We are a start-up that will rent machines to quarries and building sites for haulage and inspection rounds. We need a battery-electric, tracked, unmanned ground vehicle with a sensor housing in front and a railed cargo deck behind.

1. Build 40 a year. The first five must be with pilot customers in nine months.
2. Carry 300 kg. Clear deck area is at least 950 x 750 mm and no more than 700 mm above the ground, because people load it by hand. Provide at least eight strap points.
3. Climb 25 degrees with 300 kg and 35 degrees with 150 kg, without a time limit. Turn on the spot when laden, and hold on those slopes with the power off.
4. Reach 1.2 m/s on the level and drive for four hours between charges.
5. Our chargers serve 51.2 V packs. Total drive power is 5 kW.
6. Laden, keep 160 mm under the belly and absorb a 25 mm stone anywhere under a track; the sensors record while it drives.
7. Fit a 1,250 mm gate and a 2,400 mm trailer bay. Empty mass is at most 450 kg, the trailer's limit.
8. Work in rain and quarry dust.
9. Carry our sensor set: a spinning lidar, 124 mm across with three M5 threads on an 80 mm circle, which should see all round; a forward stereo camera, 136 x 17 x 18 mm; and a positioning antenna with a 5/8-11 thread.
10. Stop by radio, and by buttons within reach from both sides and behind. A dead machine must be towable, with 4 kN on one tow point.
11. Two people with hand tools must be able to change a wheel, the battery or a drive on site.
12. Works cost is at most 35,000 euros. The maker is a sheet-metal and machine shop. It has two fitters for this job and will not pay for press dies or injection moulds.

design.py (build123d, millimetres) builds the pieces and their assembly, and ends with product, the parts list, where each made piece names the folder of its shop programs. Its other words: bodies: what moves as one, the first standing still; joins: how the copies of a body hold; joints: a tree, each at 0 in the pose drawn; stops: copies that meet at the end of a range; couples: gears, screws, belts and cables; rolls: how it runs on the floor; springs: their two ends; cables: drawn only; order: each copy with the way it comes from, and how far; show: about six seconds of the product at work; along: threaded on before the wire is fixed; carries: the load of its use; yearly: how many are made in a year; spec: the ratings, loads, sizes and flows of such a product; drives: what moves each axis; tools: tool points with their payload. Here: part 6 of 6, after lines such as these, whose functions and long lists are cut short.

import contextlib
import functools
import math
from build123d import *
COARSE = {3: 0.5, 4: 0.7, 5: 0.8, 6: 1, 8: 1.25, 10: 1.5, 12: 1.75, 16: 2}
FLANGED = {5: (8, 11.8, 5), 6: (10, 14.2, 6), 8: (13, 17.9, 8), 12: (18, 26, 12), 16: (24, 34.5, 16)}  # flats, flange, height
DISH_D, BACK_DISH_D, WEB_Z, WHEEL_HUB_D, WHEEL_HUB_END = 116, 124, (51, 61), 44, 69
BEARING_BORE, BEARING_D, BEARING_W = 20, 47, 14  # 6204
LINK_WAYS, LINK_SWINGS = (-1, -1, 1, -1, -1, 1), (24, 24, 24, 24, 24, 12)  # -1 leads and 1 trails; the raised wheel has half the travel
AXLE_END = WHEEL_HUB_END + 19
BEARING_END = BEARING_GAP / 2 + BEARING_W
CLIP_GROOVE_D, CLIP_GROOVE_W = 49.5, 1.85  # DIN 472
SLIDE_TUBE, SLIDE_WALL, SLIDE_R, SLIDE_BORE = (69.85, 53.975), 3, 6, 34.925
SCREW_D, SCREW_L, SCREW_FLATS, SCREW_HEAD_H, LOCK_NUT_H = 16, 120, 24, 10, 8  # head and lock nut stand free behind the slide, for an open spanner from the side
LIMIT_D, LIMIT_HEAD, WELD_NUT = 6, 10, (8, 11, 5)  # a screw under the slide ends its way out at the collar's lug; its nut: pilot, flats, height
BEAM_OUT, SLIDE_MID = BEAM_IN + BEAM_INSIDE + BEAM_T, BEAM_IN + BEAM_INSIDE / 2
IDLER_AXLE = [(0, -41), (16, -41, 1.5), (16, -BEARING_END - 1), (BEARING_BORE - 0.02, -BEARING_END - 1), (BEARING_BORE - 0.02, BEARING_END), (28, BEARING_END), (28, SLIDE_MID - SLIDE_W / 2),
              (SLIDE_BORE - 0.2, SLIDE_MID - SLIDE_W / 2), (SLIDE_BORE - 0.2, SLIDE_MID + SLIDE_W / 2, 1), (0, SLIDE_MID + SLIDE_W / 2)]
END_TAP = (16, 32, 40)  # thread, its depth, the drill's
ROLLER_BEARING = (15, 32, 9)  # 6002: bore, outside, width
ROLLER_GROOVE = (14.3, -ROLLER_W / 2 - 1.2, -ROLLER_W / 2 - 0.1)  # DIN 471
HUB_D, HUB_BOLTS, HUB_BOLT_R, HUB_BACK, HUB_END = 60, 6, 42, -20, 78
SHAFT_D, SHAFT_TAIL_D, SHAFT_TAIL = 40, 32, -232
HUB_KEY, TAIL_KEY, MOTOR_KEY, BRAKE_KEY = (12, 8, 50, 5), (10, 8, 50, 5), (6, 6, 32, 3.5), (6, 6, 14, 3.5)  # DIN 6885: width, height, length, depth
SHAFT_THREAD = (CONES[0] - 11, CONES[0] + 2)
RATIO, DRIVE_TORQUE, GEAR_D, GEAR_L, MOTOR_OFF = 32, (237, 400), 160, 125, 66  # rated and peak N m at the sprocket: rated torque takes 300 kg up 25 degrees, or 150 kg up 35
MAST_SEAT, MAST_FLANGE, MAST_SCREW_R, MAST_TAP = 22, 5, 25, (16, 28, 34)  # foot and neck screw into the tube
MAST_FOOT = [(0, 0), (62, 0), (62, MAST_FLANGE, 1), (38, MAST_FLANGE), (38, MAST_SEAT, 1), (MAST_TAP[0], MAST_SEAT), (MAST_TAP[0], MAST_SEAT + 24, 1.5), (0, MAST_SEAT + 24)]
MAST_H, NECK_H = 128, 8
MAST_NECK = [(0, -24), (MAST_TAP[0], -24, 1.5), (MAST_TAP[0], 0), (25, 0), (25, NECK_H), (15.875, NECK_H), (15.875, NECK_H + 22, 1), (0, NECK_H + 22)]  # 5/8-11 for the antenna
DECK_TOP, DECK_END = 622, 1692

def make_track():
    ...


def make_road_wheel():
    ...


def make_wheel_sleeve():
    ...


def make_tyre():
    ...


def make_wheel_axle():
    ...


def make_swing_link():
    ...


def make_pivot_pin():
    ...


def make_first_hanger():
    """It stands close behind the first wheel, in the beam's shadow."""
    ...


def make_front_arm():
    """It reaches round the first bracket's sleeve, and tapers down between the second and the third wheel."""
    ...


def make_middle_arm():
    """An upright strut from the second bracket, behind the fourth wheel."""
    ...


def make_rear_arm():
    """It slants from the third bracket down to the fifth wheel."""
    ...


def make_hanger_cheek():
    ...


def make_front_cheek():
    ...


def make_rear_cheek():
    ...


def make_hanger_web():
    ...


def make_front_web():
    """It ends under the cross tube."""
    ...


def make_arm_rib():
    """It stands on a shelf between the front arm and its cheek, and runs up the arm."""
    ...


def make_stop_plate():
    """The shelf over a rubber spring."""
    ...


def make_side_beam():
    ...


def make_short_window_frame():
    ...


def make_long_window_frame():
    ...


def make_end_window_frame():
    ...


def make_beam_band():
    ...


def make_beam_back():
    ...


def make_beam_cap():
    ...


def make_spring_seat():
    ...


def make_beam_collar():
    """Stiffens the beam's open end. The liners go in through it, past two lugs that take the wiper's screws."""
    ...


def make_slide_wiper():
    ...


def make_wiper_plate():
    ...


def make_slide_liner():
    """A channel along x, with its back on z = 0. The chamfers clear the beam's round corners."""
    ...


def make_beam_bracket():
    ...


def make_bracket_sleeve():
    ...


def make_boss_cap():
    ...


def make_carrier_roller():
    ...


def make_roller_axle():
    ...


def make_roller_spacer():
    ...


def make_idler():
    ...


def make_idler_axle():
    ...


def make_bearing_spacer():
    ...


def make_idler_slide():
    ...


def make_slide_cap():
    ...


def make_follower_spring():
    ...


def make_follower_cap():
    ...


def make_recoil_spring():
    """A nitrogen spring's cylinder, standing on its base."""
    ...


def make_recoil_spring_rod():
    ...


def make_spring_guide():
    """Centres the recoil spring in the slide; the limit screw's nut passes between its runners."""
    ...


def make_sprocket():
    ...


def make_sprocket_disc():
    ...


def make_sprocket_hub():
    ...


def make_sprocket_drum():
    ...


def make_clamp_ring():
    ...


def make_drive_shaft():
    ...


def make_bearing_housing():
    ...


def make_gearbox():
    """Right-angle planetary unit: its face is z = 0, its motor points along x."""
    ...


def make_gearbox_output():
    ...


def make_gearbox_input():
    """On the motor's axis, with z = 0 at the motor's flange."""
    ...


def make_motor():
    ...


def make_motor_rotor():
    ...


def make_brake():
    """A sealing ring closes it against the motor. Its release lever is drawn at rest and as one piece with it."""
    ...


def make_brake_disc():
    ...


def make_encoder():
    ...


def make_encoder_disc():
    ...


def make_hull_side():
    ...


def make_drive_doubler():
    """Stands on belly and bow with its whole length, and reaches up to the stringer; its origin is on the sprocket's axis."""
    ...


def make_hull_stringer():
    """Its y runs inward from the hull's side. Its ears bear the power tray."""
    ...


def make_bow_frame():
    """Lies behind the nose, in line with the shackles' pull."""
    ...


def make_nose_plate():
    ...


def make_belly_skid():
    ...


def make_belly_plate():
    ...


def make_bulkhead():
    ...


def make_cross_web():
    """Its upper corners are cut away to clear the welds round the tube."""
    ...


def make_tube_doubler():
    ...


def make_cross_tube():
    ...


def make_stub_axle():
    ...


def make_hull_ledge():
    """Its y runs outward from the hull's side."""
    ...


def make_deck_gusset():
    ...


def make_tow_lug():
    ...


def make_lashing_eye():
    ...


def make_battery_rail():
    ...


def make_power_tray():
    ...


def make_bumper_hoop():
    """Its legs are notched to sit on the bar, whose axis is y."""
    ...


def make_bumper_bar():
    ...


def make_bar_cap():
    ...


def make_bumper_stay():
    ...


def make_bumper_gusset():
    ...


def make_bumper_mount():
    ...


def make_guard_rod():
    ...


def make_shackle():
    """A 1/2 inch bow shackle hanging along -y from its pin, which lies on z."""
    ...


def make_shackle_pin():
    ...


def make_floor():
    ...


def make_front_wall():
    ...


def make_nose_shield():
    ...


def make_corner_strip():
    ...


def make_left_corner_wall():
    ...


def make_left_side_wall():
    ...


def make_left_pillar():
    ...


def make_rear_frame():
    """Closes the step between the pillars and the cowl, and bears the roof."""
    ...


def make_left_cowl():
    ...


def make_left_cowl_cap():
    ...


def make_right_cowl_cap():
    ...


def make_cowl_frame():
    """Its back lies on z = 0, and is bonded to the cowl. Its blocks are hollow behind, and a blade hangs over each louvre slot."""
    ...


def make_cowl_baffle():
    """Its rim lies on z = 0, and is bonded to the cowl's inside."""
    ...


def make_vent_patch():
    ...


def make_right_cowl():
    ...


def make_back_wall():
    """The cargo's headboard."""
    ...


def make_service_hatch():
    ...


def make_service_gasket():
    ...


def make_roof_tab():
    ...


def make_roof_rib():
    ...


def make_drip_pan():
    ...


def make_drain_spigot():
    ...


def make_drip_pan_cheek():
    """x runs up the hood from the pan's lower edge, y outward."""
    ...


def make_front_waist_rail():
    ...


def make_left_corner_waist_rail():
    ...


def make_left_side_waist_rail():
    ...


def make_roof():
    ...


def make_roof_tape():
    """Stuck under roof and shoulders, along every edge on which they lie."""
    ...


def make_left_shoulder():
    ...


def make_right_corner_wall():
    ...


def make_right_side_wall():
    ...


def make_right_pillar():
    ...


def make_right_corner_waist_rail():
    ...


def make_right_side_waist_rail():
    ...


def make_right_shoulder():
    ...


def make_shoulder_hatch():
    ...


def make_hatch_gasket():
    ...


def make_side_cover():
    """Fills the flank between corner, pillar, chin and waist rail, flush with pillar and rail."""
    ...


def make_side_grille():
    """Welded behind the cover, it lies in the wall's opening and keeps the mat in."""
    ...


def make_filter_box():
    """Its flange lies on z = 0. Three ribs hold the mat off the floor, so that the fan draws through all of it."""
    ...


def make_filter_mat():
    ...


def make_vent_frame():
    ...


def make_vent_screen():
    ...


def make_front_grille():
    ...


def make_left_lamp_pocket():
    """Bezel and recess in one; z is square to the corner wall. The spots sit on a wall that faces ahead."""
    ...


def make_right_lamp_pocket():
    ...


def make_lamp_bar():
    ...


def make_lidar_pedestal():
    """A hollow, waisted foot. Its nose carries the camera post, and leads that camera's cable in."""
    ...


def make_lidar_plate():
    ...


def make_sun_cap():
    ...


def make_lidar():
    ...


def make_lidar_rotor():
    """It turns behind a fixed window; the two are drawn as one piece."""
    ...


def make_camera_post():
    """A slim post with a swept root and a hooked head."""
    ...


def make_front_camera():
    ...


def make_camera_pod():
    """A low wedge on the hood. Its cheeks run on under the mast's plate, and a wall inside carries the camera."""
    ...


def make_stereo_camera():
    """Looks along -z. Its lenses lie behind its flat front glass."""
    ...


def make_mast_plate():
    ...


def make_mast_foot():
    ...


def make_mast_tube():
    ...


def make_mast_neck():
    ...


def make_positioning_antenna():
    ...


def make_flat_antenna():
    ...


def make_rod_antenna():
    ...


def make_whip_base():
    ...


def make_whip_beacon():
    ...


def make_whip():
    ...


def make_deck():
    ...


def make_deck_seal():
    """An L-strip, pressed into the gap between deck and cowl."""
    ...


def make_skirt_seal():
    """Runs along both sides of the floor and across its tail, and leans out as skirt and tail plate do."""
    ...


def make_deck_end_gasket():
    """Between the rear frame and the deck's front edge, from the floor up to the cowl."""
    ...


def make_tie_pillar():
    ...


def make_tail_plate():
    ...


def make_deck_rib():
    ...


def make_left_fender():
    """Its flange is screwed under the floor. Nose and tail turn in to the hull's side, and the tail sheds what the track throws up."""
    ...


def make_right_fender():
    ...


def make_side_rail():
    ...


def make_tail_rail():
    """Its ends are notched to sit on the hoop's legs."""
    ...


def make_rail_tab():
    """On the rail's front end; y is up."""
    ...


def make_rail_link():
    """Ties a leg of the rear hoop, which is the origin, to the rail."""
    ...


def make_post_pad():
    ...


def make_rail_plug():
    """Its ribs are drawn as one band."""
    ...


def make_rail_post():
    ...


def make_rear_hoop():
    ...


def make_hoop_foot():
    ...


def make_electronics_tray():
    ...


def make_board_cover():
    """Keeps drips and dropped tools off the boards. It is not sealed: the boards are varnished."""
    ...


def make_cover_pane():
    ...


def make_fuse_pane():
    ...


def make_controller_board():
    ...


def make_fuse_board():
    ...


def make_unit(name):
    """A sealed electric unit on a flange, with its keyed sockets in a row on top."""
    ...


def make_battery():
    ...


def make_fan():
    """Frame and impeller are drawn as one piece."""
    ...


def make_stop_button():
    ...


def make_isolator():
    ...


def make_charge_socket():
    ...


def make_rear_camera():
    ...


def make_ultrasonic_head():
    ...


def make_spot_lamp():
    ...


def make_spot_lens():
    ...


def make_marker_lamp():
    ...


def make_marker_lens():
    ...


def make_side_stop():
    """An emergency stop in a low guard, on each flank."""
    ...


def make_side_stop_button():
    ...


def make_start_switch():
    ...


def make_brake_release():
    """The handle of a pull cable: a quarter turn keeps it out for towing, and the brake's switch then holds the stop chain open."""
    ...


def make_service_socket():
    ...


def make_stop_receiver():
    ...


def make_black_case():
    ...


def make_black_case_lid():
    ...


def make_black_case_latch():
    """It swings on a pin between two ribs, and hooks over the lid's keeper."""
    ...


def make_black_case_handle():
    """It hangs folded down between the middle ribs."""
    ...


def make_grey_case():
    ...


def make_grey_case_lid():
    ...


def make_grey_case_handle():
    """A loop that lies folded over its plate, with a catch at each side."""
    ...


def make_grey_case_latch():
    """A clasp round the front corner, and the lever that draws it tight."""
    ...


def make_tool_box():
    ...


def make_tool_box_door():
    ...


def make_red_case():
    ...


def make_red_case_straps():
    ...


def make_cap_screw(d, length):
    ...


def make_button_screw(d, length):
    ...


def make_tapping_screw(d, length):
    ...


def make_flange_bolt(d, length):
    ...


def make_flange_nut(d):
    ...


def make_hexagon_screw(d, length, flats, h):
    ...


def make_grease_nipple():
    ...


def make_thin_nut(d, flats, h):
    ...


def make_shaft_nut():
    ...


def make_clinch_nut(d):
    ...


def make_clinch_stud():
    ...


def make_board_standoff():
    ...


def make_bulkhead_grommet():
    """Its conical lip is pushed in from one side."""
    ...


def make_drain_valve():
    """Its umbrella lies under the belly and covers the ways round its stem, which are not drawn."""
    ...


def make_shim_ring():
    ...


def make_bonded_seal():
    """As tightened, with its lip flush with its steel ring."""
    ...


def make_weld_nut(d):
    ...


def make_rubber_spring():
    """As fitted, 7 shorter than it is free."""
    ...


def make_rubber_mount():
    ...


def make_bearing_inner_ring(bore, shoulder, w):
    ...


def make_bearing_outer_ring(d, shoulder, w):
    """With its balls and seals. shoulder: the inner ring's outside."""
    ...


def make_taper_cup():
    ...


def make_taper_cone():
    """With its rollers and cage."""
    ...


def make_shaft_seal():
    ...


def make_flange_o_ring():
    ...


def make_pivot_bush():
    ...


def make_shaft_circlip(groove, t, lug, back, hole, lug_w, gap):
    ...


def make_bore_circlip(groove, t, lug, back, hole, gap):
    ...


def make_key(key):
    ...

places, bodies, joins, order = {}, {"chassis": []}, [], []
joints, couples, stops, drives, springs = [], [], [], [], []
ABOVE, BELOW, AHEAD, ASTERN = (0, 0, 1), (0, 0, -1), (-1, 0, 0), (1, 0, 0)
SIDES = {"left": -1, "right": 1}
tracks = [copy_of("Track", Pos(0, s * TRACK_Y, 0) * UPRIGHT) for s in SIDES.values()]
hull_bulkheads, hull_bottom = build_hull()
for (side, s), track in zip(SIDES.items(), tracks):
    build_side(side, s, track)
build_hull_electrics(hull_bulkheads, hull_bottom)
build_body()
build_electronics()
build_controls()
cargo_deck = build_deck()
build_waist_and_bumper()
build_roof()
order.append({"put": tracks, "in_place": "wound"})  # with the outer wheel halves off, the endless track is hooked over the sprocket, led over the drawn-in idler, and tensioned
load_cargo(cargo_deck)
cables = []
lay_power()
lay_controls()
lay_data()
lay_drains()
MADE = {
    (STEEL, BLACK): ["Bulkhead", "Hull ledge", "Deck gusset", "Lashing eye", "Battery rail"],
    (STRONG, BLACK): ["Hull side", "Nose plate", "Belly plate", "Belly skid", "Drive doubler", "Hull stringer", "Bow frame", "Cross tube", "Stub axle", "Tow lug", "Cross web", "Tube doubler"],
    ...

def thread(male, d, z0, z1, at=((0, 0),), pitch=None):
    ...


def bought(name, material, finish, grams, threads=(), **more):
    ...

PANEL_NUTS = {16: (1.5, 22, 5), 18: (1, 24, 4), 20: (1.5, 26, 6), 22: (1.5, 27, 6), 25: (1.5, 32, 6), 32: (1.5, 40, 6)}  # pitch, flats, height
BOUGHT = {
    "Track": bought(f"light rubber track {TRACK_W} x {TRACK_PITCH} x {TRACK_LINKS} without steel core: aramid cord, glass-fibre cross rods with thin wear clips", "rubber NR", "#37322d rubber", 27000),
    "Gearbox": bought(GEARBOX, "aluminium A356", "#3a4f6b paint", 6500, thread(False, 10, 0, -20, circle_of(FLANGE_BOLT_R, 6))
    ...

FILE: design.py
def fastener(name):
    kind, size = name.rsplit(" ", 1)
    d, *length = (float(v) if "." in v else int(v) for v in size.lstrip("M").split("x"))
    if kind == "Flange bolt":
        return bought(f"hexagon flange bolt {size} with locking patch, class 8.8, DIN 6921", "zinc steel", "#3b3836 paint", round(d * d * (length[0] + 2.5 * d) * 0.0062), thread(True, d, 0, -length[0]))
    if kind == "Flange nut":
        return bought(f"all-metal flange lock nut {size}, class 8, DIN 6927", "zinc steel", "#3b3836 paint", round(d**3 * 0.013), thread(False, d, 0, FLANGED[d][2]))
    if kind == "Panel nut":
        return bought(f"lock nut {size} x {PANEL_NUTS[d][0]}", "brass C360", "nickel", round(d / 2), thread(False, d, 0, PANEL_NUTS[d][2], pitch=PANEL_NUTS[d][0]))
    standard = {"Cap screw": "ISO4762", "Button screw": "ISO7380", "Clinch nut": "CLINCH", "Tapping screw": "TAPPING"}[kind]
    return {"bought": f"{standard} {size}", **({"finish": "#3b3836 paint"} if kind in ("Cap screw", "Button screw") else {})}


# the threads that the machines cut
THREADS = {
    "Wheel axle": [t for s in (-1, 1) for t in thread(True, 16, s * AXLE_END, s * (WHEEL_HUB_END - 1))],
    "Idler axle": thread(True, 16, IDLER_AXLE[0][1], -BEARING_END - 4) + [{"male": False, "d": SCREW_D, "pitch": COARSE[SCREW_D], "from": [-SLIDE_BORE / 2, 0, SLIDE_MID], "to": [SLIDE_BORE / 2, 0, SLIDE_MID]}],
    "Drive shaft": thread(True, SHAFT_D, *SHAFT_THREAD, pitch=1.5) + thread(False, END_TAP[0], HUB_END - 1, HUB_END - 1 - END_TAP[1]),
    "Mast foot": thread(True, MAST_TAP[0], MAST_FOOT[-1][1], MAST_SEAT + 3),
    "Mast neck": thread(True, 15.875, NECK_H + 22, NECK_H + 3.5, pitch=2.309) + thread(True, MAST_TAP[0], MAST_NECK[0][1], -3),
    "Mast tube": thread(False, MAST_TAP[0], 0, MAST_TAP[1]) + thread(False, MAST_TAP[0], MAST_H, MAST_H - MAST_TAP[1]),
}
pieces = {name: {"folder": name.lower().replace(" ", "_"), "material": material, "finish": finish, **({"threads": THREADS[name]} if name in THREADS else {})} for (material, finish), names in MADE.items() for name in names}
pieces |= {name: BOUGHT.get(name) or fastener(name) for name in places if name not in pieces}
over_a_ridge = lambda *links: {f"{side} link {n + 1}": swing * 0.75 * (n in links) for side in SIDES for n, swing in enumerate(LINK_SWINGS)}

if __name__ == "__main__":
    copies = lambda piece, name: [at * piece for at in places[name]]
    assembly = Compound(children=[
        *copies(make_track(), "Track"),  # Track
        *copies(make_belly_plate(), "Belly plate"),  # Belly plate
        *copies(make_belly_skid(), "Belly skid"),  # Belly skid
        *copies(make_nose_plate(), "Nose plate"),  # Nose plate
        *copies(make_clinch_nut(5), "Clinch nut M5"),  # Clinch nut M5
        *copies(make_battery_rail(), "Battery rail"),  # Battery rail
        *copies(make_clinch_nut(6), "Clinch nut M6"),  # Clinch nut M6
        *copies(make_bulkhead(), "Bulkhead"),  # Bulkhead
        *copies(make_cross_web(), "Cross web"),  # Cross web
        *copies(make_bow_frame(), "Bow frame"),  # Bow frame
        *copies(make_hull_side(), "Hull side"),  # Hull side
        *copies(make_drive_doubler(), "Drive doubler"),  # Drive doubler
        *copies(make_hull_stringer(), "Hull stringer"),  # Hull stringer
        *copies(make_hull_ledge(), "Hull ledge"),  # Hull ledge
        *copies(make_deck_gusset(), "Deck gusset"),  # Deck gusset
        *copies(make_lashing_eye(), "Lashing eye"),  # Lashing eye
        *copies(make_tow_lug(), "Tow lug"),  # Tow lug
        *copies(make_tube_doubler(), "Tube doubler"),  # Tube doubler
        *copies(make_cross_tube(), "Cross tube"),  # Cross tube
        *copies(make_stub_axle(), "Stub axle"),  # Stub axle
        *copies(make_bearing_housing(), "Bearing housing"),  # Bearing housing
        *copies(make_taper_cup(), "Taper bearing cup"),  # Taper bearing cup
        *copies(make_drive_shaft(), "Drive shaft"),  # Drive shaft
        *copies(make_taper_cone(), "Taper bearing cone"),  # Taper bearing cone
        *copies(make_shaft_nut(), "Shaft nut"),  # Shaft nut
        *copies(make_shaft_seal(), "Shaft seal"),  # Shaft seal
        *copies(make_flange_o_ring(), "Flange O ring"),  # Flange O ring
        *copies(make_key(TAIL_KEY), "Key 10x8x50"),  # Key 10x8x50
        *copies(make_key(HUB_KEY), "Key 12x8x50"),  # Key 12x8x50
        *copies(make_gearbox(), "Gearbox"),  # Gearbox
        *copies(make_gearbox_output(), "Gearbox output"),  # Gearbox output
        *copies(make_gearbox_input(), "Gearbox input"),  # Gearbox input
        *copies(make_motor(), "Motor"),  # Motor
        *copies(make_motor_rotor(), "Motor rotor"),  # Motor rotor
        *copies(make_key(MOTOR_KEY), "Key 6x6x32"),  # Key 6x6x32
        *copies(make_key(BRAKE_KEY), "Key 6x6x14"),  # Key 6x6x14
        *copies(make_cap_screw(8, 25), "Cap screw M8x25"),  # Cap screw M8x25
        *copies(make_brake(), "Brake"),  # Brake
        *copies(make_brake_disc(), "Brake disc"),  # Brake disc
        *copies(make_cap_screw(6, 60), "Cap screw M6x60"),  # Cap screw M6x60
        *copies(make_encoder(), "Encoder"),  # Encoder
        *copies(make_encoder_disc(), "Encoder disc"),  # Encoder disc
        *copies(make_cap_screw(4, 10), "Cap screw M4x10"),  # Cap screw M4x10
        *copies(make_bonded_seal(), "Bonded seal"),  # Bonded seal
        *copies(make_cap_screw(10, 40), "Cap screw M10x40"),  # Cap screw M10x40
        *copies(make_sprocket_hub(), "Sprocket hub"),  # Sprocket hub
        *copies(make_sprocket(), "Sprocket"),  # Sprocket
        *copies(make_sprocket_drum(), "Sprocket drum"),  # Sprocket drum
        *copies(make_sprocket_disc(), "Sprocket disc"),  # Sprocket disc
        *copies(make_clamp_ring(), "Clamp ring"),  # Clamp ring
        *copies(make_cap_screw(10, 90), "Cap screw M10x90"),  # Cap screw M10x90
        *copies(make_boss_cap(), "Boss cap"),  # Boss cap
        *copies(make_flange_bolt(16, 40), "Flange bolt M16x40"),  # Flange bolt M16x40
        *copies(make_shim_ring(), "Shim ring"),  # Shim ring
        *copies(make_side_beam(), "Side beam"),  # Side beam
        *copies(make_beam_cap(), "Beam cap"),  # Beam cap
        *copies(make_spring_seat(), "Spring seat"),  # Spring seat
        *copies(make_slide_liner(), "Slide liner"),  # Slide liner
        *copies(make_beam_back(), "Beam back"),  # Beam back
        *copies(make_beam_collar(), "Beam collar"),  # Beam collar
        *copies(make_short_window_frame(), "Short window frame"),  # Short window frame
        *copies(make_long_window_frame(), "Long window frame"),  # Long window frame
        *copies(make_end_window_frame(), "End window frame"),  # End window frame
        *copies(make_beam_band(), "Beam band"),  # Beam band

        *copies(make_bracket_sleeve(), "Bracket sleeve"),  # Bracket sleeve
        *copies(make_beam_bracket(), "Beam bracket"),  # Beam bracket
        *copies(make_first_hanger(), "First hanger"),  # First hanger
        *copies(make_front_arm(), "Front arm"),  # Front arm
        *copies(make_hanger_web(), "Hanger web"),  # Hanger web
        *copies(make_front_web(), "Front web"),  # Front web
        *copies(make_arm_rib(), "Arm rib"),  # Arm rib
        *copies(make_hanger_cheek(), "Hanger cheek"),  # Hanger cheek
        *copies(make_front_cheek(), "Front cheek"),  # Front cheek
        *copies(make_rear_cheek(), "Rear cheek"),  # Rear cheek
        *copies(make_stop_plate(), "Stop plate"),  # Stop plate
        *copies(make_middle_arm(), "Middle arm"),  # Middle arm
        *copies(make_rear_arm(), "Rear arm"),  # Rear arm
        *copies(make_rubber_spring(), "Rubber spring"),  # Rubber spring
        *copies(make_cap_screw(8, 10), "Cap screw M8x10"),  # Cap screw M8x10
        *copies(make_roller_axle(), "Roller axle"),  # Roller axle
        *copies(make_roller_spacer(), "Roller spacer"),  # Roller spacer
        *copies(make_carrier_roller(), "Carrier roller"),  # Carrier roller
        *copies(make_bearing_inner_ring(ROLLER_BEARING[0], 20.4, ROLLER_BEARING[2]), "Roller bearing inner ring"),  # Roller bearing inner ring
        *copies(make_bearing_outer_ring(ROLLER_BEARING[1], 20.4, ROLLER_BEARING[2]), "Roller bearing outer ring"),  # Roller bearing outer ring
        *copies(make_shaft_circlip(ROLLER_GROOVE[0], 1, 3.6, 2.2, 1.7, 3.4, 3.2), "Circlip 15"),  # Circlip 15
        *copies(make_flange_bolt(12, 25), "Flange bolt M12x25"),  # Flange bolt M12x25
        *copies(make_flange_nut(16), "Flange nut M16"),  # Flange nut M16
        *copies(make_idler_slide(), "Idler slide"),  # Idler slide
        *copies(make_weld_nut(LIMIT_D), "Weld nut M6"),  # Weld nut M6
        *copies(make_idler_axle(), "Idler axle"),  # Idler axle
        *copies(make_slide_cap(), "Slide cap"),  # Slide cap
        *copies(make_wiper_plate(), "Wiper plate"),  # Wiper plate
        *copies(make_slide_wiper(), "Slide wiper"),  # Slide wiper
        *copies(make_hexagon_screw(SCREW_D, SCREW_L, SCREW_FLATS, SCREW_HEAD_H), "Tension screw"),  # Tension screw
        *copies(make_thin_nut(SCREW_D, SCREW_FLATS, LOCK_NUT_H), "Lock nut M16"),  # Lock nut M16
        *copies(make_recoil_spring(), "Recoil spring"),  # Recoil spring
        *copies(make_recoil_spring_rod(), "Recoil spring rod"),  # Recoil spring rod
        *copies(make_spring_guide(), "Spring guide"),  # Spring guide
        *copies(make_follower_cap(), "Follower cap"),  # Follower cap
        *copies(make_follower_spring(), "Follower spring"),  # Follower spring
        *copies(make_idler(), "Idler"),  # Idler
        *copies(make_bearing_inner_ring(BEARING_BORE, 28.6, BEARING_W), "Bearing inner ring"),  # Bearing inner ring
        *copies(make_bearing_outer_ring(BEARING_D, 28.6, BEARING_W), "Bearing outer ring"),  # Bearing outer ring
        *copies(make_bearing_spacer(), "Bearing spacer"),  # Bearing spacer
        *copies(make_bore_circlip(CLIP_GROOVE_D, 1.75, 6.4, 4.4, 2.5, 7.3), "Circlip 47"),  # Circlip 47
        *copies(make_swing_link(), "Swing link"),  # Swing link
        *copies(make_pivot_bush(), "Pivot bush"),  # Pivot bush
        *copies(make_wheel_axle(), "Wheel axle"),  # Wheel axle
        *copies(make_road_wheel(), "Road wheel"),  # Road wheel
        *copies(make_tyre(), "Tyre"),  # Tyre
        *copies(make_wheel_sleeve(), "Wheel sleeve"),  # Wheel sleeve
        *copies(make_pivot_pin(), "Pivot pin"),  # Pivot pin
        *copies(make_grease_nipple(), "Grease nipple"),  # Grease nipple
        *copies(make_drain_valve(), "Drain valve"),  # Drain valve
        *copies(make_bulkhead_grommet(), "Bulkhead grommet"),  # Bulkhead grommet
        *copies(make_ultrasonic_head(), "Ultrasonic head"),  # Ultrasonic head
        *copies(make_thin_nut(18, *PANEL_NUTS[18][1:]), "Panel nut M18"),  # Panel nut M18
        *copies(make_stop_button(), "Stop button"),  # Stop button
        *copies(make_thin_nut(22, *PANEL_NUTS[22][1:]), "Panel nut M22"),  # Panel nut M22
        *copies(make_rear_camera(), "Rear camera"),  # Rear camera
        *copies(make_thin_nut(20, *PANEL_NUTS[20][1:]), "Panel nut M20"),  # Panel nut M20
        *copies(make_battery(), "Battery"),  # Battery
        *copies(make_flange_bolt(6, 10), "Flange bolt M6x10"),  # Flange bolt M6x10
        *copies(make_power_tray(), "Power tray"),  # Power tray
        *copies(make_cap_screw(6, 12), "Cap screw M6x12"),  # Cap screw M6x12
        *copies(make_unit("Motor controller"), "Motor controller"),  # Motor controller
        *copies(make_cap_screw(6, 10), "Cap screw M6x10"),  # Cap screw M6x10
        *copies(make_unit("Converter"), "Converter"),  # Converter
        *copies(make_cap_screw(5, 10), "Cap screw M5x10"),  # Cap screw M5x10
        *copies(make_unit("Return bar"), "Return bar"),  # Return bar
        *copies(make_unit("Main fuse"), "Main fuse"),  # Main fuse
        *copies(make_unit("Auxiliary fuse"), "Auxiliary fuse"),  # Auxiliary fuse
        *copies(make_unit("Contactor"), "Contactor"),  # Contactor
        *copies(make_floor(), "Floor"),  # Floor
        *copies(make_clinch_nut(4), "Clinch nut M4"),  # Clinch nut M4
        *copies(make_rear_frame(), "Rear frame"),  # Rear frame
        *copies(make_front_wall(), "Front wall"),  # Front wall
        *copies(make_nose_shield(), "Nose shield"),  # Nose shield
        *copies(make_left_corner_wall(), "Left corner wall"),  # Left corner wall
        *copies(make_corner_strip(), "Corner strip"),  # Corner strip
        *copies(make_left_side_wall(), "Left side wall"),  # Left side wall
        *copies(make_left_pillar(), "Left pillar"),  # Left pillar
        *copies(make_left_cowl(), "Left cowl"),  # Left cowl
        *copies(make_left_fender(), "Left fender"),  # Left fender
        *copies(make_right_fender(), "Right fender"),  # Right fender
        *copies(make_button_screw(5, 8), "Button screw M5x8"),  # Button screw M5x8
        *copies(make_drain_spigot(), "Drain spigot"),  # Drain spigot
        *copies(make_right_corner_wall(), "Right corner wall"),  # Right corner wall
        *copies(make_right_side_wall(), "Right side wall"),  # Right side wall
        *copies(make_right_pillar(), "Right pillar"),  # Right pillar
        *copies(make_right_cowl(), "Right cowl"),  # Right cowl
        *copies(make_back_wall(), "Back wall"),  # Back wall
        *copies(make_roof_tab(), "Roof tab"),  # Roof tab
        *copies(make_deck_rib(), "Deck rib"),  # Deck rib
        *copies(make_tie_pillar(), "Tie pillar"),  # Tie pillar
        *copies(make_cowl_baffle(), "Cowl baffle"),  # Cowl baffle
        *copies(make_cowl_frame(), "Cowl frame"),  # Cowl frame
        *copies(make_left_cowl_cap(), "Left cowl cap"),  # Left cowl cap
        *copies(make_right_cowl_cap(), "Right cowl cap"),  # Right cowl cap
        *copies(make_vent_patch(), "Vent patch"),  # Vent patch
        *copies(make_skirt_seal(), "Skirt seal"),  # Skirt seal
        *copies(make_deck_end_gasket(), "Deck end gasket"),  # Deck end gasket
        *copies(make_side_grille(), "Side grille"),  # Side grille
        *copies(make_side_cover(), "Side cover"),  # Side cover
        *copies(make_filter_box(), "Filter box"),  # Filter box
        *copies(make_filter_mat(), "Filter mat"),  # Filter mat
        *copies(make_fan(), "Fan"),  # Fan
        *copies(make_tapping_screw(4.2, 38), "Tapping screw 4.2x38"),  # Tapping screw 4.2x38
        *copies(make_cap_screw(4, 30), "Cap screw M4x30"),  # Cap screw M4x30
        *copies(make_button_screw(6, 10), "Button screw M6x10"),  # Button screw M6x10
        *copies(make_left_lamp_pocket(), "Left lamp pocket"),  # Left lamp pocket
        *copies(make_spot_lamp(), "Spot lamp"),  # Spot lamp
        *copies(make_spot_lens(), "Spot lens"),  # Spot lens
        *copies(make_thin_nut(16, *PANEL_NUTS[16][1:]), "Panel nut M16"),  # Panel nut M16
        *copies(make_button_screw(5, 25), "Button screw M5x25"),  # Button screw M5x25
        *copies(make_button_screw(4, 20), "Button screw M4x20"),  # Button screw M4x20
        *copies(make_flange_nut(5), "Flange nut M5"),  # Flange nut M5
        *copies(make_side_stop(), "Side stop"),  # Side stop
        *copies(make_side_stop_button(), "Side stop button"),  # Side stop button
        *copies(make_start_switch(), "Start switch"),  # Start switch
        *copies(make_service_socket(), "Service socket"),  # Service socket
        *copies(make_right_lamp_pocket(), "Right lamp pocket"),  # Right lamp pocket
        *copies(make_unit("Inertial unit"), "Inertial unit"),  # Inertial unit
        *copies(make_rubber_mount(), "Rubber mount"),  # Rubber mount
        *copies(make_electronics_tray(), "Electronics tray"),  # Electronics tray
        *copies(make_unit("Computer"), "Computer"),  # Computer
        *copies(make_unit("Ethernet switch"), "Ethernet switch"),  # Ethernet switch
        *copies(make_unit("Radio"), "Radio"),  # Radio
        *copies(make_unit("Positioning receiver"), "Positioning receiver"),  # Positioning receiver
        *copies(make_unit("Safety relay"), "Safety relay"),  # Safety relay
        *copies(make_board_standoff(), "Board standoff"),  # Board standoff
        *copies(make_controller_board(), "Controller board"),  # Controller board
        *copies(make_cap_screw(3, 6), "Cap screw M3x6"),  # Cap screw M3x6
        *copies(make_fuse_board(), "Fuse board"),  # Fuse board
        *copies(make_board_cover(), "Board cover"),  # Board cover
        *copies(make_cover_pane(), "Cover pane"),  # Cover pane
        *copies(make_fuse_pane(), "Fuse pane"),  # Fuse pane
        *copies(make_tapping_screw(4.2, 13), "Tapping screw 4.2x13"),  # Tapping screw 4.2x13
        *copies(make_deck(), "Deck"),  # Deck
        *copies(make_tail_plate(), "Tail plate"),  # Tail plate
        *copies(make_post_pad(), "Post pad"),  # Post pad
        *copies(make_rear_hoop(), "Rear hoop"),  # Rear hoop
        *copies(make_tail_rail(), "Tail rail"),  # Tail rail
        *copies(make_hoop_foot(), "Hoop foot"),  # Hoop foot
        *copies(make_rail_link(), "Rail link"),  # Rail link
        *copies(make_side_rail(), "Side rail"),  # Side rail
        *copies(make_rail_post(), "Rail post"),  # Rail post
        *copies(make_rail_tab(), "Rail tab"),  # Rail tab
        *copies(make_rail_plug(), "Rail plug"),  # Rail plug
        *copies(make_flange_bolt(8, 16), "Flange bolt M8x16"),  # Flange bolt M8x16
        *copies(make_flange_bolt(6, 20), "Flange bolt M6x20"),  # Flange bolt M6x20
        *copies(make_button_screw(6, 12), "Button screw M6x12"),  # Button screw M6x12
        *copies(make_button_screw(8, 16), "Button screw M8x16"),  # Button screw M8x16
        *copies(make_deck_seal(), "Deck seal"),  # Deck seal
        *copies(make_isolator(), "Isolator"),  # Isolator
        *copies(make_thin_nut(25, *PANEL_NUTS[25][1:]), "Panel nut M25"),  # Panel nut M25
        *copies(make_charge_socket(), "Charge socket"),  # Charge socket
        *copies(make_thin_nut(32, *PANEL_NUTS[32][1:]), "Panel nut M32"),  # Panel nut M32
        *copies(make_brake_release(), "Brake release"),  # Brake release
        *copies(make_stop_receiver(), "Stop receiver"),  # Stop receiver
        *copies(make_service_hatch(), "Service hatch"),  # Service hatch
        *copies(make_service_gasket(), "Service gasket"),  # Service gasket
        *copies(make_button_screw(5, 10), "Button screw M5x10"),  # Button screw M5x10
        *copies(make_left_side_waist_rail(), "Left side waist rail"),  # Left side waist rail
        *copies(make_clinch_stud(), "Clinch stud"),  # Clinch stud
        *copies(make_left_corner_waist_rail(), "Left corner waist rail"),  # Left corner waist rail
        *copies(make_right_side_waist_rail(), "Right side waist rail"),  # Right side waist rail
        *copies(make_right_corner_waist_rail(), "Right corner waist rail"),  # Right corner waist rail
        *copies(make_front_waist_rail(), "Front waist rail"),  # Front waist rail
        *copies(make_marker_lamp(), "Marker lamp"),  # Marker lamp
        *copies(make_marker_lens(), "Marker lens"),  # Marker lens
        *copies(make_flange_nut(8), "Flange nut M8"),  # Flange nut M8
        *copies(make_lamp_bar(), "Lamp bar"),  # Lamp bar
        *copies(make_button_screw(5, 12), "Button screw M5x12"),  # Button screw M5x12
        *copies(make_front_grille(), "Front grille"),  # Front grille
        *copies(make_bumper_bar(), "Bumper bar"),  # Bumper bar
        *copies(make_bumper_hoop(), "Bumper hoop"),  # Bumper hoop
        *copies(make_bar_cap(), "Bar cap"),  # Bar cap
        *copies(make_bumper_stay(), "Bumper stay"),  # Bumper stay
        *copies(make_bumper_gusset(), "Bumper gusset"),  # Bumper gusset
        *copies(make_bumper_mount(), "Bumper mount"),  # Bumper mount
        *copies(make_guard_rod(), "Guard rod"),  # Guard rod
        *copies(make_cap_screw(10, 12), "Cap screw M10x12"),  # Cap screw M10x12
        *copies(make_shackle(), "Shackle"),  # Shackle
        *copies(make_shackle_pin(), "Shackle pin"),  # Shackle pin
        *copies(make_roof(), "Roof"),  # Roof
        *copies(make_left_shoulder(), "Left shoulder"),  # Left shoulder
        *copies(make_shoulder_hatch(), "Shoulder hatch"),  # Shoulder hatch
        *copies(make_hatch_gasket(), "Hatch gasket"),  # Hatch gasket
        *copies(make_button_screw(4, 8), "Button screw M4x8"),  # Button screw M4x8
        *copies(make_right_shoulder(), "Right shoulder"),  # Right shoulder
        *copies(make_drip_pan_cheek(), "Drip pan cheek"),  # Drip pan cheek
        *copies(make_drip_pan(), "Drip pan"),  # Drip pan
        *copies(make_roof_rib(), "Roof rib"),  # Roof rib
        *copies(make_vent_screen(), "Vent screen"),  # Vent screen
        *copies(make_vent_frame(), "Vent frame"),  # Vent frame
        *copies(make_button_screw(5, 20), "Button screw M5x20"),  # Button screw M5x20
        *copies(make_camera_pod(), "Camera pod"),  # Camera pod
        *copies(make_stereo_camera(), "Stereo camera"),  # Stereo camera
        *copies(make_cap_screw(4, 12), "Cap screw M4x12"),  # Cap screw M4x12
        *copies(make_mast_plate(), "Mast plate"),  # Mast plate
        *copies(make_mast_foot(), "Mast foot"),  # Mast foot
        *copies(make_mast_tube(), "Mast tube"),  # Mast tube
        *copies(make_mast_neck(), "Mast neck"),  # Mast neck
        *copies(make_positioning_antenna(), "Positioning antenna"),  # Positioning antenna
        *copies(make_whip_base(), "Whip base"),  # Whip base
        *copies(make_whip_beacon(), "Whip beacon"),  # Whip beacon
        *copies(make_whip(), "Whip"),  # Whip
        *copies(make_flat_antenna(), "Flat antenna"),  # Flat antenna
        *copies(make_rod_antenna(), "Rod antenna"),  # Rod antenna
        *copies(make_button_screw(4, 12), "Button screw M4x12"),  # Button screw M4x12
        *copies(make_lidar_pedestal(), "Lidar pedestal"),  # Lidar pedestal
        *copies(make_lidar_plate(), "Lidar plate"),  # Lidar plate
        *copies(make_lidar(), "Lidar"),  # Lidar
        *copies(make_lidar_rotor(), "Lidar rotor"),  # Lidar rotor
        *copies(make_cap_screw(5, 20), "Cap screw M5x20"),  # Cap screw M5x20
        *copies(make_camera_post(), "Camera post"),  # Camera post
        *copies(make_tapping_screw(4.2, 22), "Tapping screw 4.2x22"),  # Tapping screw 4.2x22
        *copies(make_front_camera(), "Front camera"),  # Front camera
        *copies(make_flange_bolt(6, 75), "Flange bolt M6x75"),  # Flange bolt M6x75
        *copies(make_sun_cap(), "Sun cap"),  # Sun cap
        *copies(make_cap_screw(5, 25), "Cap screw M5x25"),  # Cap screw M5x25
        *copies(make_roof_tape(), "Roof tape"),  # Roof tape
        *copies(make_grey_case(), "Grey case"),  # Grey case
        *copies(make_grey_case_lid(), "Grey case lid"),  # Grey case lid
        *copies(make_grey_case_handle(), "Grey case handle"),  # Grey case handle
        *copies(make_grey_case_latch(), "Grey case latch"),  # Grey case latch
        *copies(make_tool_box(), "Tool box"),  # Tool box
        *copies(make_tool_box_door(), "Tool box door"),  # Tool box door
        *copies(make_red_case_straps(), "Red case straps"),  # Red case straps
        *copies(make_red_case(), "Red case"),  # Red case
        *copies(make_black_case(), "Black case"),  # Black case
        *copies(make_black_case_lid(), "Black case lid"),  # Black case lid
        *copies(make_black_case_latch(), "Black case latch"),  # Black case latch
        *copies(make_black_case_handle(), "Black case handle"),  # Black case handle
    ])

product = {
    "name": "Tracked cargo robot",
    "yearly": 40,
    "pieces": pieces,
    "bodies": bodies,
    "joins": joins,
    "joints": joints,
    "stops": stops,
    "couples": couples,
    "springs": springs,
    "drives": drives,
    "rolls": {"along": [-1, 0, 0], "wheels": [[f"{side} sprocket", f"Sprocket-{k}"] for k, side in enumerate(SIDES, 1)], "driven_by": "left sprocket"},
    "cables": cables,
    "order": order,
    "tools": [{"on": cargo_deck, "at": [1000, 0, DECK_TOP], "payload_kg": 300}],
    "carries": [{"on": [cargo_deck], "newtons": 2950}],
    "show": [{"light": True, "move": {"lidar": 720}, "seconds": 1, "steady": True},
             *[{"move": {"left sprocket": 200 * k, "right sprocket": 200 * k, "lidar": 720 + 540 * k, **over_a_ridge(2 * k - 2, 2 * k - 1)}, "seconds": 1} for k in (1, 2, 3)],
             {"move": {"left sprocket": 600, "right sprocket": 780, "lidar": 3060, **over_a_ridge()}, "seconds": 1},
             {"move": {"left sprocket": 360, "right sprocket": 540, "lidar": 3780}, "seconds": 1}],
    "spec": {"grams": 350000, "volts": 51.2, "watts": 5000,
             "loads": [{"joint": f"{side} sprocket", "newton_metres": DRIVE_TORQUE[0]} for side in SIDES] + [{"on": "Tow lug-1", "newtons": 4000, "way": list(AHEAD)}]},
}
